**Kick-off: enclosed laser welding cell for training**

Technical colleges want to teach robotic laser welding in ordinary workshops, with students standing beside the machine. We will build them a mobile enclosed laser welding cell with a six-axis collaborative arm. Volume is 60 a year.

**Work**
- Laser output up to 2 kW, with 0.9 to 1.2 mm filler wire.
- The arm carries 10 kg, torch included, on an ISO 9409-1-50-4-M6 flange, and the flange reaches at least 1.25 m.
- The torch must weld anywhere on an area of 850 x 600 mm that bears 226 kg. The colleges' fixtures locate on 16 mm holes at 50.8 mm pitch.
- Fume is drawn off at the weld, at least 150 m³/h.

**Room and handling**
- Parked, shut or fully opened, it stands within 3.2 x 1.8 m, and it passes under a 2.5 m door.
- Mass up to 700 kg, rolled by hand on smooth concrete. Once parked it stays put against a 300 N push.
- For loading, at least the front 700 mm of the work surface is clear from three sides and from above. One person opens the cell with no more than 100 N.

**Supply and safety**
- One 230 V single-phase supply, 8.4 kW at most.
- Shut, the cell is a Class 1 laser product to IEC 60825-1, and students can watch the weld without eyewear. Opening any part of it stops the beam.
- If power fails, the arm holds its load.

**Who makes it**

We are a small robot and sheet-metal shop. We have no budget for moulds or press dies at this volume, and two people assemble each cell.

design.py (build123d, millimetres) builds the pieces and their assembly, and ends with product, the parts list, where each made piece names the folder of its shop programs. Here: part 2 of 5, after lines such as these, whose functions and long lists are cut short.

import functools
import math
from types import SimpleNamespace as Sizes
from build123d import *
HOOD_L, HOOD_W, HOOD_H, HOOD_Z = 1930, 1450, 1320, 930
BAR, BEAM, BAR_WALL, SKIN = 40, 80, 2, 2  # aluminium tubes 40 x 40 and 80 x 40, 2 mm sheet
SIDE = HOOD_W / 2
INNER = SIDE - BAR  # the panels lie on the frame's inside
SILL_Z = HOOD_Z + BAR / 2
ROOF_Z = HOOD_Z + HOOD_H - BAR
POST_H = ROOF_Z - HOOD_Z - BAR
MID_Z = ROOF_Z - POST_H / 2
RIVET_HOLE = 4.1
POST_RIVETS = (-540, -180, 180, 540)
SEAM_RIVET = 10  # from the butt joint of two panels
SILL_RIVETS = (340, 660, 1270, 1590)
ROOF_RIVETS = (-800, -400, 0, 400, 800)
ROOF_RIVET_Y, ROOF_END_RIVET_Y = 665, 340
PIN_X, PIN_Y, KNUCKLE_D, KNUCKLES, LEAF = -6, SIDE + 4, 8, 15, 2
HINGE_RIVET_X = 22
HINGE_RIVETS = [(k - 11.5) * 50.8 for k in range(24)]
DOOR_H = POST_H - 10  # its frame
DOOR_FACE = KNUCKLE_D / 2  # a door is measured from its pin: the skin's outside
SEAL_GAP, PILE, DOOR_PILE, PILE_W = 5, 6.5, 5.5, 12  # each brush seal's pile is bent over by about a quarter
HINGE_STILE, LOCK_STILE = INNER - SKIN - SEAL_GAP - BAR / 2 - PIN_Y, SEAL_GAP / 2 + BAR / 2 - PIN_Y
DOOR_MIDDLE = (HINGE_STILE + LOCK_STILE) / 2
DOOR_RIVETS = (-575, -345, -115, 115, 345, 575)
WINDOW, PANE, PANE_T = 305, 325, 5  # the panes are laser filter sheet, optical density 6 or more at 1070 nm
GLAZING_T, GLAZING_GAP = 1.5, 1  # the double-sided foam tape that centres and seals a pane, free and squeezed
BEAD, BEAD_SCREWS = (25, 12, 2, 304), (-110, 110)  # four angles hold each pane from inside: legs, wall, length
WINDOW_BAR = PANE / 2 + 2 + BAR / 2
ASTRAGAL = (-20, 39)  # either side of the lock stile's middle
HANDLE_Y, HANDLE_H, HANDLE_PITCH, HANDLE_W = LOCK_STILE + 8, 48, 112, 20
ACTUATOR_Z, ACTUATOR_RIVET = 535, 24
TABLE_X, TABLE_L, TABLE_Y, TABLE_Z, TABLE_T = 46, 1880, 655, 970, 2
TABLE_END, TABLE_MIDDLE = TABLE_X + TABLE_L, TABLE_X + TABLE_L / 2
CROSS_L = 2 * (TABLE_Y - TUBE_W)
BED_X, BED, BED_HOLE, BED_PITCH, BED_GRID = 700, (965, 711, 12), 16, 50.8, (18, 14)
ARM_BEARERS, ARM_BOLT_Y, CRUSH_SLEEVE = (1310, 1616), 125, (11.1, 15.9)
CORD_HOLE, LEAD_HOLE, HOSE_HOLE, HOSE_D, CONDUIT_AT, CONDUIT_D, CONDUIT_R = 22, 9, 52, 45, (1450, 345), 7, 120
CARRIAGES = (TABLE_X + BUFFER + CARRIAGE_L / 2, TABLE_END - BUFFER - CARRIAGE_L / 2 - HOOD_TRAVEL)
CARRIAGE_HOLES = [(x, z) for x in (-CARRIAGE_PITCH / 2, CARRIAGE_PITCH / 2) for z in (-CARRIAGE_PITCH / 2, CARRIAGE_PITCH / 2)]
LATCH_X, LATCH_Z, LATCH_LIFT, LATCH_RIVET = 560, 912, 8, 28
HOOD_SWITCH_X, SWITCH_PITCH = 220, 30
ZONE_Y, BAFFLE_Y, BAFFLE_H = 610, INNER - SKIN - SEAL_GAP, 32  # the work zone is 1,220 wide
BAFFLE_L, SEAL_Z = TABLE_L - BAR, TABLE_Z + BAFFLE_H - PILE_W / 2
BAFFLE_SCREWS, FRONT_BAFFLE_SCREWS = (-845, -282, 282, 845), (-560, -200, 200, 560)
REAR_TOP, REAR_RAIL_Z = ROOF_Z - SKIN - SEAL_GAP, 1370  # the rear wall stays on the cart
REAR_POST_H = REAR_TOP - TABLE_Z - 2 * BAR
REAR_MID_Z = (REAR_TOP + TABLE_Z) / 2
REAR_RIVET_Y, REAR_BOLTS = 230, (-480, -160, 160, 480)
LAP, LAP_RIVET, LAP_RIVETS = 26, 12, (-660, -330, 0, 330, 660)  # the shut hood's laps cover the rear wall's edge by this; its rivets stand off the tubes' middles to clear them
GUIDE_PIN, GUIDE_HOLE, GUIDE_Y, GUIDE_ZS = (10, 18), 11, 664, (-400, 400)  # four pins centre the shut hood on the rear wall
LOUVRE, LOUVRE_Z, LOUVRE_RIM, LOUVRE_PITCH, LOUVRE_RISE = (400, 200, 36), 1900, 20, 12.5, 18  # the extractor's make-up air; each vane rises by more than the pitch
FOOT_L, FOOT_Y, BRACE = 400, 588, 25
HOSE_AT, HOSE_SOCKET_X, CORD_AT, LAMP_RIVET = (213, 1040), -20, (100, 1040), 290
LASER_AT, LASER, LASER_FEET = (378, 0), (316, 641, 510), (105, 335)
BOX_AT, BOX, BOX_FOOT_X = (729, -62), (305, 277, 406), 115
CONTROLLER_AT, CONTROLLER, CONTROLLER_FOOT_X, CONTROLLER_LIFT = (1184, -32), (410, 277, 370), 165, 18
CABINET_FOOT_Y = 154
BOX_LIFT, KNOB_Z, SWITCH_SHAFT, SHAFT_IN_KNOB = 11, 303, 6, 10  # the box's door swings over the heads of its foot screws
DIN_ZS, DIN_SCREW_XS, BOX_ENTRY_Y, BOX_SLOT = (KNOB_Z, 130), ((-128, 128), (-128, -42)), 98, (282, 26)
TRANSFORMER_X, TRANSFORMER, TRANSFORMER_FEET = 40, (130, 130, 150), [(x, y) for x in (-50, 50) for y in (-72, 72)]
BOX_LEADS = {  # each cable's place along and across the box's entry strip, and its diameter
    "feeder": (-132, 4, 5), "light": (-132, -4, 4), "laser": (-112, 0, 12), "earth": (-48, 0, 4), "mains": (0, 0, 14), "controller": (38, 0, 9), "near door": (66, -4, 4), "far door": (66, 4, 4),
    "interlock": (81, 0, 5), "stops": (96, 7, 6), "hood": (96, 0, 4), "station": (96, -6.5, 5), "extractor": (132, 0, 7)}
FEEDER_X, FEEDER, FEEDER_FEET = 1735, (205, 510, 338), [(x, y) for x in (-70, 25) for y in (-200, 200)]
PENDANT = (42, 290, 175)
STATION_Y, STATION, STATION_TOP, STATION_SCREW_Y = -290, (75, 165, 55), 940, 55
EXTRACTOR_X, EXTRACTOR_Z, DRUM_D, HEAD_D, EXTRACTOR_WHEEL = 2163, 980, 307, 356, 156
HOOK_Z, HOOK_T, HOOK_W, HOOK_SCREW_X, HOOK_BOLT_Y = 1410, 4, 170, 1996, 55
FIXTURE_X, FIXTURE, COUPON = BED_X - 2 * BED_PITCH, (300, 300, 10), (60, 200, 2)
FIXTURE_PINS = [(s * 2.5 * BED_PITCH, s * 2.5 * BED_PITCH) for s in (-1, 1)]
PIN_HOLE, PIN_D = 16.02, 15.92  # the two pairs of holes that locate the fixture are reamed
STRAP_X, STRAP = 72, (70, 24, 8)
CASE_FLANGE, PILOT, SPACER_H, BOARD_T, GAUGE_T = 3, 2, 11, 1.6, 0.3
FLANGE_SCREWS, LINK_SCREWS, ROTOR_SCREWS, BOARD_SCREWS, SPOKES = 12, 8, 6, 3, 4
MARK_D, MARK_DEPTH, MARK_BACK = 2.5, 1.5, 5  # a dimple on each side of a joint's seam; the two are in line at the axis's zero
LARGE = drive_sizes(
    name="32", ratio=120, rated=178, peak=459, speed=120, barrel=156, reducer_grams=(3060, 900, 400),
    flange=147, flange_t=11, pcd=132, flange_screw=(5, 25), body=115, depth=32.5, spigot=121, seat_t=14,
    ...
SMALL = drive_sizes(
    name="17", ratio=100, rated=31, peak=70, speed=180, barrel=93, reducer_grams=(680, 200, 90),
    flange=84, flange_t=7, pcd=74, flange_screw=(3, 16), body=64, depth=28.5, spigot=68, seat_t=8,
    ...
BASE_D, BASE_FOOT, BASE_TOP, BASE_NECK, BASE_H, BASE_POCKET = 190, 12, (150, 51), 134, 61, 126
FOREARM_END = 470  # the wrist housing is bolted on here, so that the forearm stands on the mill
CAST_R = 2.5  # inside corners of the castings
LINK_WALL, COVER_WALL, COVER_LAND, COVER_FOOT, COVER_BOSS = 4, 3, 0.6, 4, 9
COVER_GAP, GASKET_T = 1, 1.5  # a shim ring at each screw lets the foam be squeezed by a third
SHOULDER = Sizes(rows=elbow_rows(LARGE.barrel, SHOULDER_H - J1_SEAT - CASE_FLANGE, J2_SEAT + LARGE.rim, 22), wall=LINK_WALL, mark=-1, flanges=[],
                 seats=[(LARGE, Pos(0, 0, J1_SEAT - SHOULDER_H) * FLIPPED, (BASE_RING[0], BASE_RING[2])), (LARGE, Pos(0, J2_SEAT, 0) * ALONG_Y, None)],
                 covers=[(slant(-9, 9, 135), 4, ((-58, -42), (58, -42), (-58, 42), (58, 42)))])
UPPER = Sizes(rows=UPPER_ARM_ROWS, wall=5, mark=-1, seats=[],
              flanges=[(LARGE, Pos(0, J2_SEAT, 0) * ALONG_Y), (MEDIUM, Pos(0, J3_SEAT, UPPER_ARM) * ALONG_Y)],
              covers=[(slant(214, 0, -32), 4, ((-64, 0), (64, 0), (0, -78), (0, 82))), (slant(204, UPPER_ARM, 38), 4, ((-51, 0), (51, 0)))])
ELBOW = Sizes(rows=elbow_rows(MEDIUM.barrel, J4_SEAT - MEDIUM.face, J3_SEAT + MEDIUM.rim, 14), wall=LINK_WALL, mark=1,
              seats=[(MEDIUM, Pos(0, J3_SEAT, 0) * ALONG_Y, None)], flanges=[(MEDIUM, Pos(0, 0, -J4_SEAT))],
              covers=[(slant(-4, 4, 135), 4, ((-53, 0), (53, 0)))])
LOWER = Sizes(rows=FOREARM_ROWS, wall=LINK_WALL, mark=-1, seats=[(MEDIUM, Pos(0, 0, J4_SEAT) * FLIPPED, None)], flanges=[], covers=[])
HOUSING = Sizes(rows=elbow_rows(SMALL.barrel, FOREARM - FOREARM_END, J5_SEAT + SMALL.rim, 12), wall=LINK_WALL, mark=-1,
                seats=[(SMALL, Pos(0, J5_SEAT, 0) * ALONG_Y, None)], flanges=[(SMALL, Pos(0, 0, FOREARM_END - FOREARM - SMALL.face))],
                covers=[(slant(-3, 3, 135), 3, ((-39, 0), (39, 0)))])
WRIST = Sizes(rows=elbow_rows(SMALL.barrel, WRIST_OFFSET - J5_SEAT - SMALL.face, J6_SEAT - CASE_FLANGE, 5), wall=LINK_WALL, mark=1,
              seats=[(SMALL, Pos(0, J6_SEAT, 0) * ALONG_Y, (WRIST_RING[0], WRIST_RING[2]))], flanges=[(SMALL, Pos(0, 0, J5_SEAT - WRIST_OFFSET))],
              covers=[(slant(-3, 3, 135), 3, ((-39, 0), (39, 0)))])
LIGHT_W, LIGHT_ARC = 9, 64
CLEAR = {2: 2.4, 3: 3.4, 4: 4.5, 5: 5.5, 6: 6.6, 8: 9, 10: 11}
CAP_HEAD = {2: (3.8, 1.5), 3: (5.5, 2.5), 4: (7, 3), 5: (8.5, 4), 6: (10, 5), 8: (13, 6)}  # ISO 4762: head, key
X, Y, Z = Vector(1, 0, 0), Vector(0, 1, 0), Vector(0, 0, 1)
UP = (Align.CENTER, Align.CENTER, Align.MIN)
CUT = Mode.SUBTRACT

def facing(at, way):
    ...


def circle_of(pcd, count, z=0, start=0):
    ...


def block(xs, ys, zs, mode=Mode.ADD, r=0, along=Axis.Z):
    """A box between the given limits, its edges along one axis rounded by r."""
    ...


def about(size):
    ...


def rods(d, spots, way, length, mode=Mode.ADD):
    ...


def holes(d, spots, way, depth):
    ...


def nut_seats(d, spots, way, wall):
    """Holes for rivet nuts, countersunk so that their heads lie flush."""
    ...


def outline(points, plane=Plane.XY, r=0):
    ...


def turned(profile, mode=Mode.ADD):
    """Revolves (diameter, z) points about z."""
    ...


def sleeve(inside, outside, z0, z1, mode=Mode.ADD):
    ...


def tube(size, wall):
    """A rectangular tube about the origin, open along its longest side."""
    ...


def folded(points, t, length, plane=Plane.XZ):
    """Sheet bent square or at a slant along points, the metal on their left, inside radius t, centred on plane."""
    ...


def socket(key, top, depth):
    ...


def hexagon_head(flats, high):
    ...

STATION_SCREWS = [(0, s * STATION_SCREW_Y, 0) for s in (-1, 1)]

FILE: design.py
def make_front_baffle():
    screw_z = SILL_Z - TABLE_Z
    with BuildPart() as baffle:  # from the table's top front edge; its ends pass over the hood's stops
        half = [(CROSS_L / 2, screw_z - 8), (CROSS_L / 2, -4), (BAFFLE_Y, -4), (BAFFLE_Y, BAFFLE_H)]
        extrude(outline([*half, *((-y, z) for y, z in half[::-1])], Plane.YZ, 1), amount=SKIN, dir=-X)
        holes(CLEAR[4], [(0, y, screw_z) for y in FRONT_BAFFLE_SCREWS], -X, SKIN)
    return baffle.part


LIGHT_SEALS = {  # length, width and free height of the brush strips; those round the rear wall are as wide as its tubes, since the hood's rivet heads pass through them
    "Side seal": (BAFFLE_L + TABLE_X - BAR, PILE_W, PILE), "Door seal": (2 * BAFFLE_Y, PILE_W, DOOR_PILE), "Stile seal": (DOOR_H, PILE_W, PILE),
    "Post seal": (REAR_TOP + SEAL_GAP - TABLE_Z, BAR, PILE), "Head seal": (2 * BAFFLE_Y, BAR, PILE)}
SEAL_INSET = (BAR - PILE_W) / 2  # a stile's strip lies along its inner edge, where it meets the door and side seals


def make_light_seal(length, width, high):
    with BuildPart() as seal:
        block(about(length), about(width), (0, high))
    return seal.part


def make_interlock_switch(high):
    with BuildPart() as switch:
        block(about(24), about(SWITCH_PITCH + 12), (0, 6), r=3)
        block(about(24), about(20), (6, high), r=3)
        holes(CLEAR[4], [(0, y, 0) for y in about(SWITCH_PITCH)], Z, 6)
    return switch.part


def make_actuator():
    with BuildPart() as actuator:
        block(about(2 * ACTUATOR_RIVET + 14), about(22), (0, SKIN), r=3)
        block(about(26), about(22), (SKIN, 19.5), r=3)
        holes(RIVET_HOLE, [(x, 0, 0) for x in about(2 * ACTUATOR_RIVET)], Z, SKIN)
    return actuator.part


LATCH_DROP = HOOD_Z - LATCH_Z


def make_hood_latch():
    with BuildPart() as latch:  # a sprung index bolt under the far sill
        block(about(2 * LATCH_RIVET + 14), about(24), (LATCH_DROP - SKIN, LATCH_DROP), r=3)
        block(about(24), about(BAR), (-11, LATCH_DROP), r=3, along=Axis.Y)
        holes(8.1, [(0, -BAR / 2, 0)], Y, BAR)
        holes(13.2, [(0, -12, 0)], Y, 4 + LATCH_LIFT)
        holes(RIVET_HOLE, [(x, 0, LATCH_DROP) for x in about(2 * LATCH_RIVET)], -Z, SKIN)
    return latch.part


def make_latch_bolt():
    tip = TABLE_Y - 6 - INNER - BAR / 2
    with BuildPart() as bolt:
        turned([(0, tip), (6, tip), (8, tip + 1.5), (8, -12), (13, -12), (13, -8), (8, -8), (8, BAR / 2 + 1), (14, BAR / 2 + 1), (14, 32), (26, 36), (26, 44), (0, 46)])
    return bolt.part


# ================================================================ rear wall
REAR_RAIL_RIVETS = (-REAR_RIVET_Y, REAR_RIVET_Y)
REAR_POST_Y = BAFFLE_Y - BAR / 2
REAR_RIVETS = ([(s * (REAR_POST_Y - LAP_RIVET), REAR_MID_Z + z) for s in (-1, 1) for z in POST_RIVETS]
               + [(y, z) for z in (TABLE_Z + BAR / 2, REAR_RAIL_Z, REAR_TOP - BAR / 2 - LAP_RIVET) for y in REAR_RAIL_RIVETS])
GUIDE_SPOTS = [(s * GUIDE_Y, REAR_MID_Z + z) for s in (-1, 1) for z in GUIDE_ZS]
LOUVRE_RIVETS = [(y, z) for y in (-LOUVRE[0] / 2, 0, LOUVRE[0] / 2) for z in about(LOUVRE[1] + LOUVRE_RIM)]
HOOK_BOLTS = [(s * HOOK_BOLT_Y, REAR_RAIL_Z) for s in (-1, 1)]


def wall_rail(length, z=0):
    tube((BAR, length, BAR), BAR_WALL)
    holes(RIVET_HOLE, [(BAR / 2, y, z) for y in REAR_RAIL_RIVETS], -X, BAR_WALL)


def screwed_down(d, spots, way):
    """A screw clamps the one wall of a tube; its head and key pass through the other."""
    holes(CLEAR[d], spots, way, BAR)
    holes(CAP_HEAD[d][0] + 1.5, spots, way, BAR_WALL)


def make_wall_sill():
    with BuildPart() as bar:
        wall_rail(2 * BAFFLE_Y)
        screwed_down(8, [(0, y, BAR / 2) for y in REAR_BOLTS], -Z)
    return bar.part


def make_wall_rail():
    with BuildPart() as bar:
        wall_rail(2 * (BAFFLE_Y - BAR))
        nut_seats(6, [(BAR / 2, y, 0) for y, z in HOOK_BOLTS], -X, BAR_WALL)
    return bar.part


def make_wall_head():
    with BuildPart() as bar:
        wall_rail(2 * BAFFLE_Y, -LAP_RIVET)
        holes(RIVET_HOLE, [(-BAR / 2, y, 0) for y in about(2 * LAMP_RIVET)], X, BAR_WALL)
    return bar.part


def make_wall_post():
    with BuildPart() as bar:
        tube((BAR, BAR, REAR_POST_H), BAR_WALL)
        holes(RIVET_HOLE, [(BAR / 2, -LAP_RIVET, z) for z in POST_RIVETS], -X, BAR_WALL)
        holes(GUIDE_HOLE, [(BAR / 2, GUIDE_Y - REAR_POST_Y, z) for z in GUIDE_ZS], -X, BAR_WALL)
    return bar.part


FOOT_X = TABLE_END - BAR - FOOT_L / 2
BRACE_RISE = REAR_RAIL_Z - TABLE_Z - BAR
BRACE_L = BRACE_RISE * math.sqrt(2)


def make_wall_foot():
    with BuildPart() as bar:
        tube((FOOT_L, BAR, BAR), BAR_WALL)
        screwed_down(8, [(ARM_BEARERS[1] - FOOT_X, 0, BAR / 2)], -Z)
    return bar.part


def mitred(length, width, high):
    """Cuts both ends of a tube along x at 45 degrees; length is that of its middle, and its long side is at +y."""
    extrude(outline([(s * length / 2 + s * y, y) for s, y in ((-1, -width), (1, -width), (1, width), (-1, width))]), amount=high, both=True, mode=Mode.INTERSECT)


def make_wall_brace():
    with BuildPart() as bar:
        tube((BRACE_L + BRACE + 2, BRACE, BRACE), BAR_WALL)
        mitred(BRACE_L, BRACE, BRACE)
        holes(3.2, [(0, -BRACE / 2, 0)], Y, BAR_WALL)  # vents it while it is welded
    return bar.part


def make_rear_panel():
    with BuildPart() as panel:
        block((0, SKIN), about(2 * BAFFLE_Y), (0, REAR_TOP - TABLE_Z))
        for d, spots in ((RIVET_HOLE, REAR_RIVETS + [(y, LOUVRE_Z + z) for y, z in LOUVRE_RIVETS]), (CLEAR[6], HOOK_BOLTS), (GUIDE_HOLE, GUIDE_SPOTS), (HOSE_HOLE, [HOSE_AT]), (CORD_HOLE, [CORD_AT])):
            holes(d, [(0, y, z - TABLE_Z) for y, z in spots], X, SKIN)
        block((0, SKIN), about(LOUVRE[0]), [LOUVRE_Z - TABLE_Z + z for z in about(LOUVRE[1])], CUT, 3, Axis.X)
    return panel.part


def make_louvre():
    wide, high, deep = LOUVRE
    vane = [(0, 0), (-deep / 2, LOUVRE_RISE), (-deep, 0), (-deep, 1.5), (-deep / 2, LOUVRE_RISE + 1.5), (0, 1.5)]
    with BuildPart() as louvre:  # black chevron vanes pass air and no light
        block((-SKIN, 0), about(wide + 2 * LOUVRE_RIM), about(high + 2 * LOUVRE_RIM), r=4, along=Axis.X)
        block((-deep, 0), about(wide + 4), about(high + 4))
        with BuildPart(mode=CUT):
            block((-deep, 0), about(wide), about(high))
            for k in range(-1, round(high / LOUVRE_PITCH)):
                extrude(outline([(x, z + (k + 0.25) * LOUVRE_PITCH - high / 2) for x, z in vane], Plane.XZ), amount=wide / 2, both=True, mode=CUT)
        holes(RIVET_HOLE, [(0, y, z) for y, z in LOUVRE_RIVETS], -X, SKIN)
    return louvre.part


HOOK_X = TABLE_END + SKIN
HOOK_SCREWS = [(HOOK_SCREW_X, y, HOOK_Z) for y in (-12, 12)]


def make_extractor_hook():
    reach = EXTRACTOR_X - DRUM_D / 2 - 1 - HOOK_X
    with BuildPart() as hook:
        folded([(reach, 0), (0, 0), (0, -65)], HOOK_T, HOOK_W)
        for s in (-1, 1):
            extrude(outline([(16, s * HOOK_W / 2), (reach, s * 24), (reach, s * HOOK_W / 2)]), amount=10, both=True, mode=CUT)
        holes(CLEAR[6], [(x - HOOK_X, y, 0) for x, y, z in HOOK_SCREWS], -Z, HOOK_T)
        holes(CLEAR[6], [(0, y, z - HOOK_Z) for y, z in HOOK_BOLTS], X, HOOK_T)
    return hook.part


def make_work_light():
    with BuildPart() as lamp:
        block((-SKIN, 0), about(2 * LAMP_RIVET + 20), about(28))
        block((-24, 0), about(2 * LAMP_RIVET - 30), about(28), r=6, along=Axis.Y)
        holes(RIVET_HOLE, [(0, y, 0) for y in about(2 * LAMP_RIVET)], -X, SKIN)
    return lamp.part


# ================================================================ hood, drawn for the far side
# The rivet holes of every welded frame are drilled after welding, to their panel's pattern. The panels are bedded in black sealant, which shuts their seams
MIDDLE = HOOD_L / 2
END_POST_RIVET = BEAM / 2 + 20
SIDE_RIVETS = [(x, MID_Z + z) for x in (END_POST_RIVET, MIDDLE - SEAM_RIVET, MIDDLE + SEAM_RIVET, HOOD_L - END_POST_RIVET) for z in POST_RIVETS] + [(x, SILL_Z) for x in SILL_RIVETS]
CARRIAGE_SPOTS = [(at + x, SILL_Z + z) for at in CARRIAGES for x, z in CARRIAGE_HOLES]
ROOF_SPOTS = [(x, y) for y in (SEAM_RIVET, ROOF_RIVET_Y) for x in ROOF_RIVETS] + [(s * (MIDDLE - END_POST_RIVET), ROOF_END_RIVET_Y) for s in (-1, 1)]


def make_sill(side):
    with BuildPart() as sill:
        tube((HOOD_L, BAR, BAR), BAR_WALL)
        holes(RIVET_HOLE, [(x - MIDDLE, -BAR / 2, 0) for x in SILL_RIVETS], Y, BAR_WALL)
        holes(CLEAR[4], [(x - MIDDLE, -BAR / 2, z - SILL_Z) for x, z in CARRIAGE_SPOTS], Y, BAR_WALL)
        holes(7.5, [(x - MIDDLE, BAR / 2, z - SILL_Z) for x, z in CARRIAGE_SPOTS], -Y, BAR_WALL)  # for the key
        if side > 0:
            holes(RIVET_HOLE, [(at + x - MIDDLE, 0, -BAR / 2) for at, half in ((LATCH_X, LATCH_RIVET), (HOOD_SWITCH_X, ACTUATOR_RIVET)) for x in (-half, half)], Z, BAR_WALL)
    return sill.part


def make_front_post():
    with BuildPart() as post:
        tube((BEAM, BAR, POST_H), BAR_WALL)
        holes(RIVET_HOLE, [(END_POST_RIVET - BEAM / 2, -BAR / 2, z) for z in POST_RIVETS], Y, BAR_WALL)
        holes(RIVET_HOLE, [(HINGE_RIVET_X - BEAM / 2, BAR / 2, z) for z in HINGE_RIVETS], -Y, BAR_WALL)
    return post.part


def make_middle_post():
    with BuildPart() as post:
        tube((BAR, BAR, POST_H), BAR_WALL)
        holes(RIVET_HOLE, [(x, -BAR / 2, z) for x in about(2 * SEAM_RIVET) for z in POST_RIVETS], Y, BAR_WALL)
    return post.part


def make_rear_post():
    with BuildPart() as post:
        tube((BEAM, BAR, POST_H), BAR_WALL)
        holes(RIVET_HOLE, [(BEAM / 2 - END_POST_RIVET, -BAR / 2, z) for z in POST_RIVETS], Y, BAR_WALL)
        holes(RIVET_HOLE, [(BEAM / 2, 0, z) for z in POST_RIVETS], -X, BAR_WALL)
    return post.part


def make_roof_side():
    with BuildPart() as bar:
        tube((HOOD_L + 2, BEAM, BAR), BAR_WALL)
        mitred(HOOD_L - BEAM, BEAM, BAR)
        holes(RIVET_HOLE, [(x, ROOF_RIVET_Y - SIDE + BEAM / 2, -BAR / 2) for x in ROOF_RIVETS], Z, BAR_WALL)
    return bar.part


def make_roof_end(lap_rivets=()):
    with BuildPart() as bar:
        tube((HOOD_W + 2, BEAM, BAR), BAR_WALL)
        mitred(HOOD_W - BEAM, BEAM, BAR)
        holes(RIVET_HOLE, [(x, BEAM / 2 - END_POST_RIVET, -BAR / 2) for x in about(2 * ROOF_END_RIVET_Y)], Z, BAR_WALL)
        for x in lap_rivets:
            holes(RIVET_HOLE, [(x, BEAM / 2, 0)], -Y, BAR_WALL)
    return bar.part


def make_roof_rib():
    with BuildPart() as bar:
        tube((HOOD_L - 2 * BEAM, BAR, BAR), BAR_WALL)
        holes(RIVET_HOLE, [(x, y, -BAR / 2) for x in ROOF_RIVETS for y in about(2 * SEAM_RIVET)], Z, BAR_WALL)
    return bar.part


def make_side_panel(start):
    with BuildPart() as panel:
        block((0.5, MIDDLE - 0.5), about(SKIN), (0, ROOF_Z - HOOD_Z))
        for d, spots in ((RIVET_HOLE, SIDE_RIVETS), (CLEAR[4], CARRIAGE_SPOTS)):
            holes(d, [(x - start, -SKIN / 2, z - HOOD_Z) for x, z in spots if 0 < x - start < MIDDLE], Y, SKIN)
    return panel.part


def make_roof_panel():
    with BuildPart() as panel:
        block(about(HOOD_L - 1), (0.5, INNER - SKIN - 0.5), (0, SKIN))
        holes(RIVET_HOLE, [(x, y, 0) for x, y in ROOF_SPOTS], Z, SKIN)
    return panel.part


def make_side_lap():
    with BuildPart() as strip:  # light that passes the rear seal must turn a corner behind it
        block(about(SKIN), (BAFFLE_Y - LAP, SIDE), (TABLE_Z, REAR_TOP - LAP), r=1, along=Axis.X)
        holes(RIVET_HOLE, [(-SKIN / 2, SIDE - BAR / 2, MID_Z + z) for z in POST_RIVETS], X, SKIN)
        holes(CLEAR[5], [(-SKIN / 2, y, z) for y, z in GUIDE_SPOTS if y > 0], X, SKIN)
    return strip.part


def make_top_lap():
    with BuildPart() as strip:
        block(about(SKIN), about(HOOD_W), (REAR_TOP - LAP, HOOD_Z + HOOD_H), r=1, along=Axis.X)
        holes(RIVET_HOLE, [(-SKIN / 2, y, ROOF_Z + BAR / 2) for y in LAP_RIVETS], X, SKIN)
    return strip.part


def make_guide_pin():
    d, length = GUIDE_PIN
    with BuildPart() as pin:
        turned([(5, 0), (d, 0), (d, length / 2), (3, length), (0, length), (0, 10), (5, 10)])
    return pin.part


def make_tube_plug():
    rib = BAR - 2 * BAR_WALL + 0.04
    with BuildPart() as plug:  # its three ribs are 1 mm wider when free, and are drawn as they lie in the tube
        block(about(BAR), about(BAR), (0, 2), r=2)
        block(about(BAR - 7), about(BAR - 7), (-12, 0), r=2)
        for z in (-3, -7, -11):
            block(about(rib), about(rib), (z - 1, z), r=2)
        block(about(BAR - 11), about(BAR - 11), (-12, 0), CUT)
    return plug.part


# ================================================================ doors, drawn for the far one from its hinge pin
DOOR_BACK = DOOR_FACE + SKIN
DOOR_RAIL_L = HINGE_STILE - LOCK_STILE - BAR
DOOR_RAIL_Z = DOOR_H / 2 - BAR / 2
HANDLE_SPOTS = [(HANDLE_Y, z) for z in about(HANDLE_PITCH)]


def knuckles(first):
    step = DOOR_H / KNUCKLES
    return [(k * step - DOOR_H / 2 + 0.05 * first, (k + 1) * step - DOOR_H / 2 - 0.05 * first) for k in range(first, KNUCKLES, 2)]


def make_post_leaf():
    r = KNUCKLE_D / 2
    with BuildPart() as leaf:
        block((r + 2.5, HINGE_RIVET_X - PIN_X + 18), (-r, LEAF - r), about(DOOR_H))
        for z0, z1 in knuckles(0):
            block((0, r + 3), (-r, LEAF - r), (z0, z1))
            rods(KNUCKLE_D, [(0, 0, z0)], Z, z1 - z0)
        Cylinder(r - LEAF - 0.05, DOOR_H)
        holes(RIVET_HOLE, [(HINGE_RIVET_X - PIN_X, -r, z) for z in HINGE_RIVETS], Y, LEAF)
    return leaf.part


def make_door_leaf():
    r = KNUCKLE_D / 2
    with BuildPart() as leaf:
        block((r - LEAF, r), (HINGE_STILE - 12, -r - 2.5), about(DOOR_H))
        for z0, z1 in knuckles(1):
            block((r - LEAF, r), (-r - 3, 0), (z0, z1))
            rods(KNUCKLE_D, [(0, 0, z0)], Z, z1 - z0)
        Cylinder(r - LEAF, DOOR_H, mode=CUT)
        holes(RIVET_HOLE, [(r, HINGE_STILE, z) for z in DOOR_RIVETS], -X, LEAF)
    return leaf.part


def stile():
    tube((BAR, BAR, DOOR_H), BAR_WALL)
    holes(RIVET_HOLE, [(-BAR / 2, 0, z) for z in DOOR_RIVETS], X, BAR_WALL)


def make_hinge_stile():
    with BuildPart() as bar:
        stile()
    return bar.part


def make_lock_stile():
    with BuildPart() as bar:
        stile()
        screwed_down(6, [(BAR / 2, y - LOCK_STILE, z) for y, z in HANDLE_SPOTS], -X)
        holes(RIVET_HOLE, [(BAR / 2, 0, s * ACTUATOR_Z + z) for s in (-1, 1) for z in about(2 * ACTUATOR_RIVET)], -X, BAR_WALL)
    return bar.part


def door_rail():
    tube((BAR, DOOR_RAIL_L, BAR), BAR_WALL)
    holes(RIVET_HOLE, [(-BAR / 2, 0, 0)], X, BAR_WALL)


def make_door_rail():
    with BuildPart() as bar:
        door_rail()
    return bar.part


def make_window_rail():
    with BuildPart() as bar:
        door_rail()
        nut_seats(5, [(0, y, -BAR / 2) for y in BEAD_SCREWS], Z, BAR_WALL)
    return bar.part


def make_window_post():
    with BuildPart() as bar:
        tube((BAR, BAR, 2 * WINDOW_BAR - BAR), BAR_WALL)
        nut_seats(5, [(0, -BAR / 2, z) for z in BEAD_SCREWS], Y, BAR_WALL)
    return bar.part


RAIL_RIVETS = [(DOOR_MIDDLE, s * z) for s in (-1, 1) for z in (WINDOW_BAR, DOOR_RAIL_Z)]
DOOR_TOP, DOOR_LOW = HOOD_Z + HOOD_H - MID_Z, -DOOR_H / 2 - 3

def make_door_skin():
    with BuildPart() as skin_:
        block(about(SKIN), (LOCK_STILE - BAR / 2, -KNUCKLE_D / 2 - 2.5), (DOOR_LOW, DOOR_TOP), r=2, along=Axis.X)
        block(about(SKIN), (DOOR_MIDDLE - WINDOW / 2, DOOR_MIDDLE + WINDOW / 2), about(WINDOW), CUT, 3, Axis.X)
        holes(RIVET_HOLE, [(-SKIN / 2, y, z) for y, z in [(y, z) for y in (HINGE_STILE, LOCK_STILE) for z in DOOR_RIVETS] + RAIL_RIVETS], X, SKIN)
        holes(CLEAR[6], [(-SKIN / 2, y, z) for y, z in HANDLE_SPOTS], X, SKIN)
    return skin_.part


def make_astragal():
    with BuildPart() as strip:  # laps the far door, so the near door opens first
        block(about(SKIN), (-ASTRAGAL[1], -ASTRAGAL[0]), (DOOR_LOW, DOOR_TOP), r=2, along=Axis.X)
        holes(RIVET_HOLE, [(-SKIN / 2, 0, z) for z in DOOR_RIVETS], X, SKIN)
        holes(CLEAR[6], [(-SKIN / 2, y - LOCK_STILE, z) for y, z in HANDLE_SPOTS], X, SKIN)
    return strip.part


def make_glazing_tape():
    with BuildPart() as tape:
        block((0, GLAZING_T), about(PANE), about(PANE), r=3, along=Axis.X)
        block((0, GLAZING_T), about(WINDOW), about(WINDOW), CUT, 3, Axis.X)
    return tape.part


def make_window():
    with BuildPart() as pane:
        block((0, PANE_T), about(PANE), about(PANE), r=3, along=Axis.X)
    return pane.part


BEAD_X = GLAZING_GAP + PANE_T - BAR / 2  # the pane's inside, from the tubes' middle


def make_window_bead():
    tall, wide, wall, length = BEAD
    with BuildPart() as bead:  # from its heel; the short leg presses the pane on its foam
        extrude(outline([(0, 0), (tall, 0), (tall, wall), (wall, wall), (wall, wide), (0, wide)]), amount=length / 2, both=True)
        holes(CLEAR[5], [(-BEAD_X, 0, z) for z in BEAD_SCREWS], Y, wall)
    return bead.part


def make_door_handle():
    half = HANDLE_PITCH / 2
    with BuildPart() as handle:
        points = [(0, half + 11), (-HANDLE_H, half + 3), (-HANDLE_H, -half - 3), (0, -half - 11), (0, 11 - half), (14 - HANDLE_H, 13 - half), (14 - HANDLE_H, half - 13), (0, half - 11)]
        extrude(outline(points, Plane.XZ), amount=HANDLE_W / 2, both=True)
        fillet([e for e in handle.edges().filter_by(Axis.Y) if e.center().X < -1], 6)
        holes(6, [(0, 0, z) for y, z in HANDLE_SPOTS], -X, 16)
    return handle.part


# ================================================================ bought units, each from the middle of its underside
def feet(xs, y, depth):
    """Tabs that a unit is screwed down by."""
    for x in xs:
        block((x - 20, x + 20), (-y - 12, y + 12), (0, 3))
        block((x - 20, x + 20), about(depth - 20), (0, CONTROLLER_LIFT + 1))
    holes(CLEAR[6], [(x, s * y, 0) for x in xs for s in (-1, 1)], Z, 3)


def make_laser():
    w, d, h = LASER
    with BuildPart() as laser:
        block(about(w - 30), about(d - 16), (CONTROLLER_LIFT, h - 14), r=22, along=Axis.Y)
        frame = [(w / 2 - 22, 6), (w / 2 - 4, 60), (w / 2, h / 2), (w / 2 - 4, h - 60), (w / 2 - 30, h)]
        for y in (-d / 2, d / 2 - 40):
            extrude(outline([*frame, *((-x, z) for x, z in frame[::-1])], Plane.XZ.offset(-y)), amount=40, dir=Y)
            extrude(outline([(s * x, z) for s in (1, -1) for x, z in ((85, 40), (115, 70), (115, h - 80), (85, h - 50))[::s]], Plane.XZ.offset(-math.copysign(d / 2, y))), amount=8, both=True, mode=CUT)
        for k in range(9):
            block(about(170), (-d / 2, -d / 2 + 12), (110 + 22 * k, 120 + 22 * k), CUT)
        block(about(150), (-d / 2 + 4, -d / 2 + 9), (h - 160, h - 85))
        rods(40, [(40, -d / 2 + 14, 210)], -Y, 12)  # the round port
        holes(24, [(40, -d / 2 + 2, 210)], Y, 4)
        feet(about(2 * LASER_FEET[0]), LASER_FEET[1], d)
    return laser.part


ISOLATOR = (139, 285)


def make_controller():
    w, d, h = CONTROLLER
    with BuildPart() as controller:
        block(about(w), about(d), (CONTROLLER_LIFT, CONTROLLER_LIFT + h), r=4, along=Axis.Y)
        feet(about(2 * CONTROLLER_FOOT_X), CABINET_FOOT_Y, d)
        with BuildSketch(Plane.XZ.offset(d / 2)):
            with Locations((-61, 204)):  # the fan's guard
                for radius in (43, 17):
                    Circle(radius)
                    Circle(radius - 3, mode=CUT)
            with Locations((-60, 56)), GridLocations(8, 0, 24, 1):
                Rectangle(3, 12)
        extrude(amount=-2, mode=CUT)
        with BuildSketch(Plane.XY.offset(CONTROLLER_LIFT + h)), Locations((0, 95)), GridLocations(12.5, 0, 28, 1):  # the vents on top
            Rectangle(4, 12)
        extrude(amount=-2, mode=CUT)
        for plug, z, long in ((22, 304, 24), (12, 262, 14)):
            rods(plug, [(w / 2, -95, z)], X, long)
        for zs, long in (((194, 230), 10), ((25, 68), 32)):  # the connector blocks
            block((w / 2, w / 2 + long), (-115, -55), zs, r=3, along=Axis.X)
        for s in (-1, 1):  # the carrying handles
            grip = [(s * (w / 2 + x), y) for x, y in ((0, -70), (34, -70), (34, 70), (0, 70), (0, 60), (24, 60), (24, -60), (0, -60))]
            extrude(outline(grip, Plane.XY.offset(362)), amount=5, both=True)
    return controller.part


def make_isolator():
    with BuildPart() as switch:
        block(about(77), about(77), (0, 8), r=3)
        rods(58, [(0, 0, 8)], Z, 10)
        block(about(62), about(14), (18, 32), r=5)
        holes(5, circle_of(90, 4, 8, 45), -Z, 2)
    return switch.part


BOX_T, BOX_DOOR, DIN_T = 1.5, 18, 7.5
PLATE_Y = BOX[1] / 2 - 8  # the mounting plate's face
DIN_SCREWS = [(x, z) for xs, z in zip(DIN_SCREW_XS, DIN_ZS) for x in xs]
TRANSFORMER_SCREWS = [(TRANSFORMER_X + x, DIN_ZS[1] + z) for x, z in TRANSFORMER_FEET]
BOX_HINGES = [(-BOX[0] / 2, BOX_DOOR + 12 - BOX[1] / 2, z) for z in (70, 340)]


def make_electrical_box():
    w, d, h = BOX
    with BuildPart() as box:
        block(about(w), (BOX_DOOR - d / 2, d / 2), (BOX_LIFT, h))
        block(about(w - 2 * BOX_T), (-d / 2, PLATE_Y), (BOX_LIFT + BOX_T, h - BOX_T), CUT)  # with its mounting plate
        for x in about(2 * BOX_FOOT_X):
            block((x - 20, x + 20), about(2 * CABINET_FOOT_Y + 24), (0, 3))
            block((x - 20, x + 20), (BOX_DOOR - d / 2, d / 2), (3, BOX_LIFT))
        holes(CLEAR[6], [(x, s * CABINET_FOOT_Y, 0) for x in about(2 * BOX_FOOT_X) for s in (-1, 1)], Z, 3)
        holes(5, [(x, PLATE_Y, z) for x, z in DIN_SCREWS + TRANSFORMER_SCREWS], Y, 8)
        block(about(BOX_SLOT[0]), (BOX_ENTRY_Y - BOX_SLOT[1] / 2, BOX_ENTRY_Y + BOX_SLOT[1] / 2), (h - BOX_T, h), CUT, 6)
        holes(CLEAR[4], BOX_HINGES, X, BOX_T)
    return box.part


def make_entry_strip():
    with BuildPart() as strip:  # buttons into the box's top; its holes grip the cables
        for grow, zs in ((8, (0, 6)), (0, (-BOX_T, 0)), (2, (-BOX_T - 3, -BOX_T))):
            block(about(BOX_SLOT[0] + grow), about(BOX_SLOT[1] + grow), zs, r=6 + grow / 2)
        for x, y, d in BOX_LEADS.values():
            holes(d, [(x, y, 6)], -Z, 12)
    return strip.part


def make_box_door():
    w, d, h = BOX
    with BuildPart() as door:
        block(about(w), (-d / 2, BOX_DOOR - d / 2), (BOX_LIFT, h), r=3, along=Axis.Y)
        block(about(w - 2 * BOX_T), (BOX_T - d / 2, BOX_DOOR - d / 2), (BOX_LIFT + BOX_T, h - BOX_T), CUT)
        for x, y, z in BOX_HINGES:
            block((x + BOX_T, x + BOX_T + 10), (BOX_T - d / 2, y + 10), (z - 20, z + 20))
        holes(4, BOX_HINGES, X, BOX_T + 10)
        rods(22, [(113, -d / 2, 200)], -Y, 5)  # the lock
        holes(15, [(113, -d / 2 - 5, 200)], Y, 4)
        block((121, 137), (4 - d / 2, BOX_DOOR - d / 2), (h, h + 3), r=2)  # the top catch
        holes(2 * SWITCH_SHAFT, [(0, -d / 2, KNOB_Z)], Y, BOX_T)
    return door.part


def make_box_knob():
    with BuildPart() as knob:
        turned([(0, 0), (37, 0), (37, 8), (30, 12), (28, 22), (0, 22)])
        block(about(SWITCH_SHAFT + 0.3), about(SWITCH_SHAFT + 0.3), (0, SHAFT_IN_KNOB + 1), CUT)  # takes the disconnect's shaft as the door shuts
        holes(6, [(-20, 0, 16)], X, 40)  # for a padlock
    return knob.part


def make_switch_shaft():
    with BuildPart() as shaft:  # from the main disconnect through the door into the knob
        rods(20, [(0, 0, 0)], Z, 16)
        block(about(SWITCH_SHAFT), about(SWITCH_SHAFT), (0, PLATE_Y - DIN_UNITS["Main breaker"][4] + BOX[1] / 2 + SHAFT_IN_KNOB))
    return shaft.part


def make_din_rail(screws):
    with BuildPart() as rail:  # top-hat rail 35 x 7.5
        half = [(13.5, 0), (13.5, DIN_T - 1), (17.5, DIN_T - 1), (17.5, DIN_T), (12.5, DIN_T), (12.5, 1)]
        extrude(outline([*half, *((-y, z) for y, z in half[::-1])], Plane.YZ.offset(screws[0] - 12)), amount=screws[1] - screws[0] + 24, dir=X)
        holes(CLEAR[5], [(x, 0, 0) for x in screws], Z, 1)
    return rail.part


def make_transformer():
    wide, high, deep = TRANSFORMER
    with BuildPart() as transformer:
        block(about(wide), about(high + 30), (0, 3), r=4)
        block(about(wide), about(high), (3, 0.7 * deep))
        block(about(wide - 44), about(high - 24), (3, deep), r=14)
        holes(CLEAR[5], [(x, y, 0) for x, y in TRANSFORMER_FEET], Z, 3)
    return transformer.part


def make_din_unit(wide, high, deep):
    with BuildPart() as unit:
        block(about(wide), about(high), (DIN_T - 4, 0.72 * deep))
        block(about(wide), about(45), (DIN_T, deep))
        block(about(wide), about(35), (0, DIN_T), CUT)
        for s in (-1, 1):
            block(about(wide), (s * 17, s * 18), (DIN_T - 4, DIN_T - 1))  # its sprung clips
            block(about(wide), (s * 19, s * 20.5), (0, DIN_T + 14), CUT)
            holes(5, [(x, s * (high / 2 - 9), 0.72 * deep) for x in about(wide / 2)], -Z, 6)
    return unit.part


def feeder_outline(inset, y):
    w, d, h = FEEDER
    half = w / 2 - inset
    return outline([(-half, inset), (half, inset), (half, h - 14 - inset), (half - 40, h - inset), (-half, h - 20 - inset)], Plane.XZ.offset(-y), 18 - inset)


FEEDER_OUTLET = (-40, 200)
FEEDER_TOP = Pos(-FEEDER[0] / 2, 0, FEEDER[2] - 20) * Rot(0, -math.degrees(math.atan2(20, FEEDER[0] - 40)), 0)  # its sloping lid, from the low edge
FEEDER_SCREWS = ([facing((x, 5 - FEEDER[1] / 2, z), -Y) for x, z in ((-90, 216), (90, 216), (-90, 36), (90, 36), (30, 319), (80, 94), (35, 20))]
                 + [FEEDER_TOP * Pos(x, y, 0) for x, y in ((40, 220), (132, -240), (152, -170))])


def make_feeder():
    w, d, h = FEEDER
    with BuildPart() as case:
        extrude(feeder_outline(0, -d / 2), amount=d, dir=Y)
        extrude(feeder_outline(2, 12 - d / 2), amount=d - 24, dir=Y, mode=CUT)
        for s in (-1, 1):
            extrude(feeder_outline(7, s * d / 2), amount=5, dir=-s * Y, mode=CUT)
        rods(20, [(x, y, 1) for x, y in FEEDER_FEET], Z, 15)
        holes(6, [(x, y, 0) for x, y in FEEDER_FEET], Z, 13)
        rods(50, [(1 - w / 2, -80, 170)], X, 130)  # the spool's hub
        for port, z, deep in ((14, 0, 12), (20, 60, 8)):  # the conduit's outlet; the socket for leads and gas
            holes(port, [(FEEDER_OUTLET[0], d / 2, FEEDER_OUTLET[1] + z)], -Y, deep)
        grip = [(-150, h - 8), (-120, h + 52), (120, h + 52), (150, h - 8), (122, h - 8), (102, h + 30), (-102, h + 30), (-122, h - 8)]
        extrude(outline(grip, Plane.YZ.offset(5)), amount=10, both=True)
        with Locations(FEEDER_TOP):  # the window over the spool
            block((20, 94), about(210), (-1, 1), CUT, 6)
        with Locations(facing((w / 2, -80, 180), X)):  # the side door's bulge
            Cone(125, 100, 6, align=UP)
        block((-w / 2 - 12, -w / 2), (-120, -80), (225, 272), r=4, along=Axis.X)  # the catch
    return case.part


def make_feeder_fittings():
    """Gas inlet and control socket on the near end; from the feeder's origin."""
    y = 5 - FEEDER[1] / 2
    with BuildPart() as fittings:
        block((-2, 68), (y - 3, y), (79, 153), r=6, along=Axis.Y)
        rods(54, [(33, y, 112)], -Y, 7)
        for angle in (30, 150, 270):
            with Locations(Pos(33, y - 14, 118) * Rot(0, -angle, 0)):
                Box(26, 16, 8, align=(Align.MIN, Align.CENTER, Align.CENTER))
        block((28, 38), (y - 3, y), (60, 80))
        with Locations(Pos(58, y - 4, 47) * Rot(0, 45, 0)):
            Box(46, 8, 46)
        rods(34, [(58, y, 47)], -Y, 16)
        block((-2, 38), (y - 2, y), (58, 70))
    return fittings.part


def make_feeder_switch():
    with BuildPart() as switch:
        block(about(18), about(31), (0, 7), r=2)
    return switch.part


def make_feeder_fuse():
    with BuildPart() as holder:
        hexagon_head(17, 4)
        rods(12, [(0, 0, 4)], Z, 5)
    return holder.part


def make_feeder_screw():
    with BuildPart() as head:
        turned([(0, 0), (9, 0), (9, 1), (6, 2.6), (0, 3)])
        socket(3, 3, 1.6)
    return head.part


def make_wire_spool():
    with BuildPart() as spool:
        side = [(50.1, 0), (290, 0), (290, 4), (250, 4)]
        turned([*side, *((d, 100 - z) for d, z in side[::-1])])
    return spool.part


def make_wire_drive():
    with BuildPart() as drive:  # gear motor, plate and two pairs of rolls
        rods(64, [(0, 0, 0)], Z, 46)
        block(about(110), about(120), (46, 54), r=8)
        rods(30, [(x, y, 54) for x in (-15.5, 15.5) for y in (-28, 28)], Z, 14)
    return drive.part


EXTRACTOR_H = Sizes(collar=150, seam=403, rim=HOOK_Z - EXTRACTOR_Z, top=627, grip=722, axle=60)
EXTRACTOR_AXLE_X, EXTRACTOR_SIDE, EXTRACTOR_RIB = HOOK_X + EXTRACTOR_WHEEL / 2 - EXTRACTOR_X, 176, 182


def make_extractor():
    z = EXTRACTOR_H
    with BuildPart(mode=Mode.PRIVATE) as indicator:
        turned([(0, -32), (18, -32), (18, -8), (28, -8), (28, -3), (22, -3), (22, 50), (6, 85), (0, 85)])
    with BuildPart() as drum:
        turned([(0, 0), (HEAD_D - 22, 0), (HEAD_D - 6, 10), (HEAD_D - 6, z.collar - 14), (HEAD_D - 26, z.collar), (DRUM_D, z.collar), (DRUM_D, z.rim),
                (HEAD_D - 8, z.rim), (HEAD_D, z.rim + 14), (HEAD_D - 10, z.top - 40), (HEAD_D - 26, z.top - 10), (HEAD_D - 70, z.top), (0, z.top)])
        with BuildSketch():  # a rounded rib down each side
            with BuildLine():
                for s in (-1, 1):
                    ThreePointArc((-65 * s, s * (EXTRACTOR_RIB - 10)), (0, s * (EXTRACTOR_RIB - 1)), (65 * s, s * (EXTRACTOR_RIB - 10)))
                    Line((65 * s, EXTRACTOR_RIB - 10), (65 * s, 10 - EXTRACTOR_RIB))
            make_face()
        extrude(amount=z.top - 4)
        block(about(32), about(2 * EXTRACTOR_RIB), (z.seam - 56, z.seam + 32))  # the latches' pads and keepers
        block(about(32), about(2 * EXTRACTOR_RIB + 12), (z.seam - 66, z.seam - 56), r=3, along=Axis.Y)
        with BuildPart(mode=CUT):  # the outlet cover's recess
            sleeve(HEAD_D - 16, HEAD_D + 10, z.rim + 42, z.rim + 144)
            block((-HEAD_D, -120), about(HEAD_D), (0, z.top), Mode.INTERSECT)
        for angle in (-139, 139):  # its screws
            with Locations(Rot(0, 0, angle)):
                rods(8, [(HEAD_D / 2 - 9, 0, z.rim + 90)], X, 3)
        with Locations(Rot(0, 0, -49)):  # the switch's recess and the filter indicator
            block((HEAD_D / 2 - 10, HEAD_D), about(20), (z.rim + 112, z.rim + 138), CUT)
            add(Pos(HEAD_D / 2 - 5, 0, z.rim) * indicator.part)
        holes(16, [(76, -156, z.top - 28)], Z, 40)  # the cord's notch
        block(about(126), about(60), (z.top, z.top + 30), r=8)
        grip = [(-135, z.top - 6), (-95, z.grip - 12), (95, z.grip - 12), (135, z.top - 6), (105, z.top - 6), (78, z.grip - 38), (-78, z.grip - 38), (-105, z.top - 6)]
        extrude(outline(grip, Plane.YZ, 8), amount=16, both=True)
        fender = [(EXTRACTOR_AXLE_X - 66, 20), (EXTRACTOR_AXLE_X - 72, 100), (EXTRACTOR_AXLE_X - 20, z.collar), (-60, z.collar - 8), (-60, 4)]
        extrude(outline(fender, Plane.XZ, 20), amount=EXTRACTOR_SIDE - 26, both=True)
        for s in (-1, 1):
            block(about(132), (s * (EXTRACTOR_RIB - 13), s * 190), (z.seam - 2, z.seam + 2), CUT)
            holes(EXTRACTOR_WHEEL + 6, [(EXTRACTOR_AXLE_X, s * (EXTRACTOR_SIDE - 36), z.axle)], s * Y, 60)
        rods(36, [(150, 0, -14)], Z, 16)  # the front castor
        elbow = (HOSE_SOCKET_X, HOSE_AT[0], HOSE_AT[1] - EXTRACTOR_Z)  # the hose's socket
        rods(54, [Vector(elbow) + Y * 28], -Y, 70)
        rods(52, [elbow], -X, 50)
        holes(6, [(x - EXTRACTOR_X, y, z.rim) for x, y, _ in HOOK_SCREWS], Z, 14)
        holes(DRUM_D - 12, [(0, 0, 10)], Z, z.rim - 14)
        holes(46, [Vector(elbow) + Y * 24], -Y, 110)
        holes(45.5, [elbow], -X, 50)
    return drum.part


def make_extractor_filter():
    with BuildPart() as cartridge:  # with the blower on top
        turned([(0, 150), (230, 150), (230, 350), (150, 350), (150, EXTRACTOR_H.rim - 4), (0, EXTRACTOR_H.rim - 4)])
    return cartridge.part


def make_extractor_wheel():
    with BuildPart() as wheel:
        turned([(0, 0), (EXTRACTOR_WHEEL - 10, 0), (EXTRACTOR_WHEEL, 6), (EXTRACTOR_WHEEL, 32), (EXTRACTOR_WHEEL - 16, 40), (88, 40), (84, 33), (24, 33), (20, 39), (0, 39)])
        with Locations((0, 0, 35)), PolarLocations(26, 4, 15):
            Box(36, 5, 6)
    return wheel.part


def make_extractor_latch():
    with BuildPart() as latch:
        block(about(30), (0, 6), about(84), r=4, along=Axis.Y)
        block(about(22), (6, 11), (-38, 10), r=4, along=Axis.Y)
    return latch.part


def make_extractor_panel():
    with BuildPart() as panel:
        extrude(outline([(86, -75), (128, -52), (140, 0), (128, 52), (86, 75)], r=10), amount=8)
        rods(12, [(104, y, 8) for y in (-36, 0, 36)], Z, 3)
        rods(14, [(76, -40, 2)], Z, 26)
        block((70, 90), (-46, -34), (2, 8))
    return panel.part


def make_extractor_inlet():
    with BuildPart() as cap:  # closes the second inlet; from the drum's axis
        turned([(HEAD_D - 6, 48), (HEAD_D, 48), (HEAD_D, 92), (HEAD_D - 6, 92)])
        block((128, 200), about(300), (0, 100), Mode.INTERSECT)
    return cap.part


def make_pendant():
    t, w, h = PENDANT
    with BuildPart() as pendant:
        block(about(t), about(w), (0, h), r=16, along=Axis.X)
        block((-t / 2, 2 - t / 2), (-w / 2 + 50, w / 2 - 18), (48, h - 14), CUT)
    return pendant.part


def make_button(d, high):
    with BuildPart() as button:
        turned([(0, 0), (29, 0), (29, 0.4 * high), (d, 0.5 * high), (d, 0.85 * high), (0.7 * d, high), (0, high)])
    return button.part


def make_station():
    with BuildPart() as station:
        block(about(STATION[0]), about(STATION[1]), (0, STATION[2]), r=8)
        fillet(station.edges().group_by(Axis.Z)[-1], 4)
        holes(5, STATION_SCREWS, Z, 12)
    return station.part


# ================================================================ fixture and fume nozzle
STRAP_SPOTS = [(s * STRAP_X, 0) for s in (-1, 1)]


def make_fixture_plate():
    with BuildPart() as plate:
        block(about(FIXTURE[0]), about(FIXTURE[1]), (0, FIXTURE[2]), r=10)
        block(about(12), about(COUPON[1] - 20), (0, FIXTURE[2]), CUT, 5)  # the root's backing gap
        holes(PIN_HOLE, [(x, y, 0) for x, y in FIXTURE_PINS], Z, FIXTURE[2])
        holes(8, [(x, y, 0) for x, y in STRAP_SPOTS], Z, FIXTURE[2])
    return plate.part


def make_table_pin():
    low = 1 - FIXTURE[2] - BED[2]
    with BuildPart() as pin:
        turned([(0, low), (14, low), (PIN_D, low + 2), (PIN_D, 0), (28, 0), (28, 8), (18, 10), (18, 22), (26, 24), (26, 38), (0, 38)])
    return pin.part


def make_strap_clamp():
    with BuildPart() as strap:  # its heel stands on the plate and its toe on the coupon
        half = STRAP[0] / 2
        extrude(outline([(-half, COUPON[2]), (half - 10, COUPON[2]), (half - 10, 0), (half, 0), (half, STRAP[2] + 2), (8 - half, STRAP[2] + 2), (-half, 5)], Plane.XZ), amount=STRAP[1] / 2, both=True)
        holes(CLEAR[8], [(0, 0, 0)], Z, 12)
    return strap.part


def make_coupon():
    with BuildPart() as coupon:
        block((0, COUPON[0]), about(COUPON[1]), (0, COUPON[2]))
    return coupon.part


FUNNEL_Z, FUNNEL_ANGLE, FUNNEL_STUD = 120, 40, 12
FUNNEL_FOOT = circle_of(40, 1, 22, FUNNEL_ANGLE)[0]


def make_fume_nozzle():
    with BuildPart() as nozzle:
        with BuildPart(mode=Mode.PRIVATE) as funnel:
            turned([(46, -50), (50, -50), (50, 0), (130, 70), (126, 71), (46, 1)])
        add(Pos(0, 0, FUNNEL_Z) * Rot(0, 0, FUNNEL_ANGLE) * Rot(0, -90, 0) * funnel.part)
        rods(14, [FUNNEL_FOOT], Z, FUNNEL_Z - 23.5 - FUNNEL_FOOT[2])
        rods(8, [FUNNEL_FOOT], -Z, FUNNEL_STUD)
    return nozzle.part


def make_stand_magnet():
    with BuildPart() as magnet:
        rods(70, [FUNNEL_FOOT], -Z, FUNNEL_FOOT[2])
        holes(8, [FUNNEL_FOOT], -Z, FUNNEL_STUD + 3)
    return magnet.part


# ================================================================ arm links
def slopes_of(rows):
    """The step from each row to the next, and the rates at each row of curves that pass through all rows and never overshoot them."""
    steps = [(math.dist(a[:2], b[:2]) + math.dist(a[2:4], b[2:4])) ** 0.8 for a, b in zip(rows, rows[1:])]
    rates = [[(v - u) / h for u, v in zip(a, b)] for a, b, h in zip(rows, rows[1:], steps)]
    inner = [[2 * p * q / (p + q) if p * q > 1e-9 else 0 for p, q in zip(a, b)] for a, b in zip(rates, rates[1:])]
    return steps, [rates[0], *inner, rates[-1]]


def thinned(rows, wall):
    """The rows of the room that lies one wall inside."""
    out = []
    for row, rate in zip(rows, slopes_of(rows)[1]):
        ends = [Vector(*row[:2]), Vector(*row[2:4])]
        normals = [Vector(-rate[i + 1], rate[i]).normalized() for i in (0, 2)]
        a, b = (end + n * wall * math.copysign(1, n.dot(far - end)) for end, far, n in zip(ends, ends[::-1], normals))
        out.append((a.X, a.Y, b.X, b.Y, row[4] - wall))
    return out


@functools.cache
def skin(rows, wall=0):
    """A link's outer body, lofted through one ellipse a row; with wall, the room inside it."""
    rows = thinned(rows, wall) if wall else rows
    steps, slopes = slopes_of(rows)
    faces = []
    for a, b, p, q, h in zip(rows, rows[1:], slopes, slopes[1:], steps):
        span = (a, [v + h * r / 3 for v, r in zip(a, p)], [v - h * r / 3 for v, r in zip(b, q)], b)
        for side in (2, -2):  # four points with these weights give half an ellipse
            net = [[(0, y0, z0), (side * w, y0, z0), (side * w, y1, z1), (0, y1, z1)] for y0, z0, y1, z1, w in span]
            faces.append(Face.make_bezier_surface(net, [[1, 1 / 3, 1 / 3, 1]] * 4))
    for y0, z0, y1, z1, w in (rows[0], rows[-1]):
        rim = [Edge.make_bezier((0, y0, z0), (side * w, y0, z0), (side * w, y1, z1), (0, y1, z1), weights=[1, 1 / 3, 1 / 3, 1]) for side in (2, -2)]
        faces.append(Face(Wire(rim)))
    return Solid(Shell(faces))


def seat_depth(s, step):
    """z, in the drive's coordinates, of the back of the ring that it is screwed to."""
    return -CASE_FLANGE - (step[1] + 3 if step else s.seat_t)


def web_back(s):
    return s.disc_z + s.web


def cover_spots(plane, spots, lift=0):
    return [plane.from_local_coords((u, v, lift)) for u, v in spots]


def corner(plane, lift=0):
    """All that a cover's plane cuts off."""
    return plane * Solid.make_cylinder(150, 120, Plane.XY.offset(lift))


def link_room(link):
    """The hollow of a link: inside its wall, less the seat rings, the flange webs and the cover's bosses."""
    with BuildPart(mode=Mode.PRIVATE) as room:
        add(skin(link.rows, link.wall))
        for s, at, step in link.seats:
            with Locations(at):
                holes(s.barrel + 12, [(0, 0, seat_depth(s, step))], Z, 70)
        for s, at in link.flanges:
            with Locations(at):
                holes(s.barrel + 12, [(0, 0, web_back(s))], -Z, 30)
        if link is LOWER:
            holes(SMALL.barrel + 12, [(0, 0, FOREARM_END - SMALL.web)], Z, 30)
        fillet(room.faces().filter_by(GeomType.PLANE).edges(), CAST_R)
        for plane, d, spots in link.covers:
            holes(3 * d + 2, cover_spots(plane, spots, 6), -plane.z_dir, 6 + COVER_BOSS)
    return room.part


def seat_profile(s, step):
    """What is machined away for a drive: the spigot's bore, the room for the flange, the seal's bore."""
    low, bore = seat_depth(s, step) - 0.5, s.spigot + 0.06
    profile = [(0, low), (bore, low), (bore, -CASE_FLANGE - 0.4), (bore + 0.8, -CASE_FLANGE)]
    if step:
        return [*profile, (0, -CASE_FLANGE)]
    seal, seal_z = s.seal[0], s.rim - s.seal[1]
    return [*profile, (s.flange + 0.6, -CASE_FLANGE), (s.flange + 0.6, seal_z), (seal, seal_z), (seal, s.rim - 0.4), (seal + 0.8, s.rim), (0, s.rim)]


def link_screws(s, z):
    return circle_of(s.link_pcd, LINK_SCREWS, z, 180 / LINK_SCREWS)


def output_flange(s, depth):
    """Pilot, screw holes and dowel hole of a face that is bolted to a sensor disc."""
    pilot = s.disc + 0.06
    turned([(0, s.face), (pilot + 0.8, s.face), (pilot, s.face + 0.4), (pilot, s.disc_z), (0, s.disc_z)], CUT)
    holes(CLEAR[s.link_screw[0]], link_screws(s, s.face), Z, PILOT + depth + 0.2)
    holes(s.dowel + 0.02, [(s.link_pcd / 2, 0, s.face)], Z, PILOT + depth + 0.2)


def zero_marks(link):
    """Where a link's dimples lie: on its flank, beside each seam that turns."""
    ends = [(s, at, s.rim - MARK_BACK) for s, at, step in link.seats if not step] + [(s, at, s.face + MARK_BACK) for s, at in link.flanges if link is not HOUSING]
    return [(at * Pos(link.mark * s.barrel / 2, 0, z)).position for s, at, z in ends]


def dimples(spots, way):
    holes(MARK_D, [Vector(spot) - way for spot in spots], way, MARK_DEPTH + 1)


def make_link(link):
    with BuildPart() as casting:
        add(skin(link.rows))
        add(link_room(link), mode=CUT)
        for plane, d, spots in link.covers:
            add(corner(plane), mode=CUT)
            holes(d, cover_spots(plane, spots), -plane.z_dir, COVER_BOSS + 0.2)
        for s, at, step in link.seats:
            with BuildPart(mode=Mode.PRIVATE) as seat:
                turned(seat_profile(s, step))
                rods(s.flange_screw[0], circle_of(s.pcd, FLANGE_SCREWS, -CASE_FLANGE), -Z, -CASE_FLANGE - seat_depth(s, step) + 0.2)
                if step:
                    sleeve(step[0], s.barrel + 10, -CASE_FLANGE - step[1], -CASE_FLANGE)
            add(at * seat.part, mode=CUT)
        for s, at in link.flanges:
            with BuildPart(mode=Mode.PRIVATE) as flange:
                rods(s.disc + 2, [(0, 0, s.face)], Z, PILOT + s.web + 0.1)
                blank = flange.part
                output_flange(s, s.web)
                holes(s.web_bore, [(0, 0, s.face)], Z, 30)
            add(at * (blank - flange.part), mode=CUT)
        dimples(zero_marks(link), -link.mark * X)
    return casting.part


def make_shoulder():
    return make_link(SHOULDER)


def make_upper_arm():
    return make_link(UPPER)


def make_elbow():
    return make_link(ELBOW)


def make_forearm():
    s, top = SMALL, FOREARM_END + PILOT
    with BuildPart() as forearm:
        add(make_link(LOWER))
        turned([(0, FOREARM_END - 1), (s.disc, FOREARM_END - 1), (s.disc, top - 0.4), (s.disc - 0.8, top), (0, top)])
        holes(s.web_bore, [(0, 0, top)], -Z, 20)
        holes(s.link_screw[0], link_screws(s, top), -Z, PILOT + s.web + 0.2)
        holes(s.dowel - 0.02, [(s.link_pcd / 2, 0, top)], -Z, PILOT + s.web + 0.2)
    return forearm.part


def make_wrist_housing():
    return make_link(HOUSING)


def make_wrist():
    return make_link(WRIST)


def light_bar(grow=0):
    """The status light follows the shoulder's crown."""
    crown = 0.36 * LARGE.barrel
    start = math.radians(135 - LIGHT_ARC / 2)
    centre = Plane((0, crown - LARGE.barrel / 2, LARGE.barrel / 2 - crown), (0, math.cos(start), math.sin(start)), X)
    half = LIGHT_W / 2 + grow
    section = outline([(crown - 6 - 20 * grow, -half), (crown + 1 + 20 * grow, -half), (crown + 1 + 20 * grow, half), (crown - 6 - 20 * grow, half)], Plane.XZ)
    with BuildPart(mode=Mode.PRIVATE) as bar:
        revolve(section.rotate(Axis.Z, -grow), Axis.Z, LIGHT_ARC + 2 * grow)
    return Location(centre) * bar.part


def scallops(plane, spots, wide, lift):
    """Cuts a recess round each screw, open to the cover's rim."""
    with BuildSketch(plane.offset(lift), mode=Mode.PRIVATE) as slots:
        with Locations(*[Pos(u, v) * Rot(0, 0, math.degrees(math.atan2(v, u))) * Pos(15, 0) for u, v in spots]):
            SlotCenterToCenter(30, wide)
    extrude(slots.sketch, amount=90, dir=plane.z_dir, mode=CUT)


def make_cover(link, which=0):
    plane, d, spots = link.covers[which]
    with BuildPart(mode=Mode.PRIVATE) as room:
        add(skin(link.rows, COVER_WALL))
        scallops(plane, spots, CAP_HEAD[d][0] + 6, -4)
    with BuildPart() as cover:
        add(skin(link.rows))
        add(corner(plane, COVER_GAP + COVER_LAND), mode=Mode.INTERSECT)
        add(room.part, mode=CUT)
        extrude(cover.faces().filter_by(plane), amount=COVER_LAND, dir=-plane.z_dir)  # an upright rim
        holes(CLEAR[d], cover_spots(plane, spots), plane.z_dir, 10)
        scallops(plane, spots, CAP_HEAD[d][0] + 1.2, COVER_GAP + COVER_FOOT)
        if link is SHOULDER:
            add(light_bar(0.15), mode=CUT)
    with BuildPart() as level:  # its own origin is the middle of the joint face
        add(plane.location.inverse() * cover.part)
    return level.part


def make_gasket(link, which=0):
    plane, d, spots = link.covers[which]
    outer, inner = (plane.location.inverse() * (skin(link.rows, wall) & corner(plane)).faces().filter_by(plane)[0] for wall in (0.6, link.wall))
    with BuildPart() as gasket:  # drawn at its free thickness
        extrude(inner, amount=GASKET_T, dir=Z)
        holes(3 * d + 2, [(u, v, 0) for u, v in spots], Z, GASKET_T)
        room = gasket.part
        extrude(outer, amount=GASKET_T, dir=Z, mode=Mode.REPLACE)
        add(room, mode=CUT)
        holes(2 * d + 0.2, [(u, v, 0) for u, v in spots], Z, GASKET_T)
    return gasket.part


def make_status_light():
    with BuildPart() as light:
        add(light_bar())
    return light.part


BASE_MARK = (-BASE_TOP[0] / 2 - (BASE_D - BASE_TOP[0]) / 2 * MARK_BACK / (BASE_TOP[1] - BASE_FOOT), 0, BASE_TOP[1] - MARK_BACK)
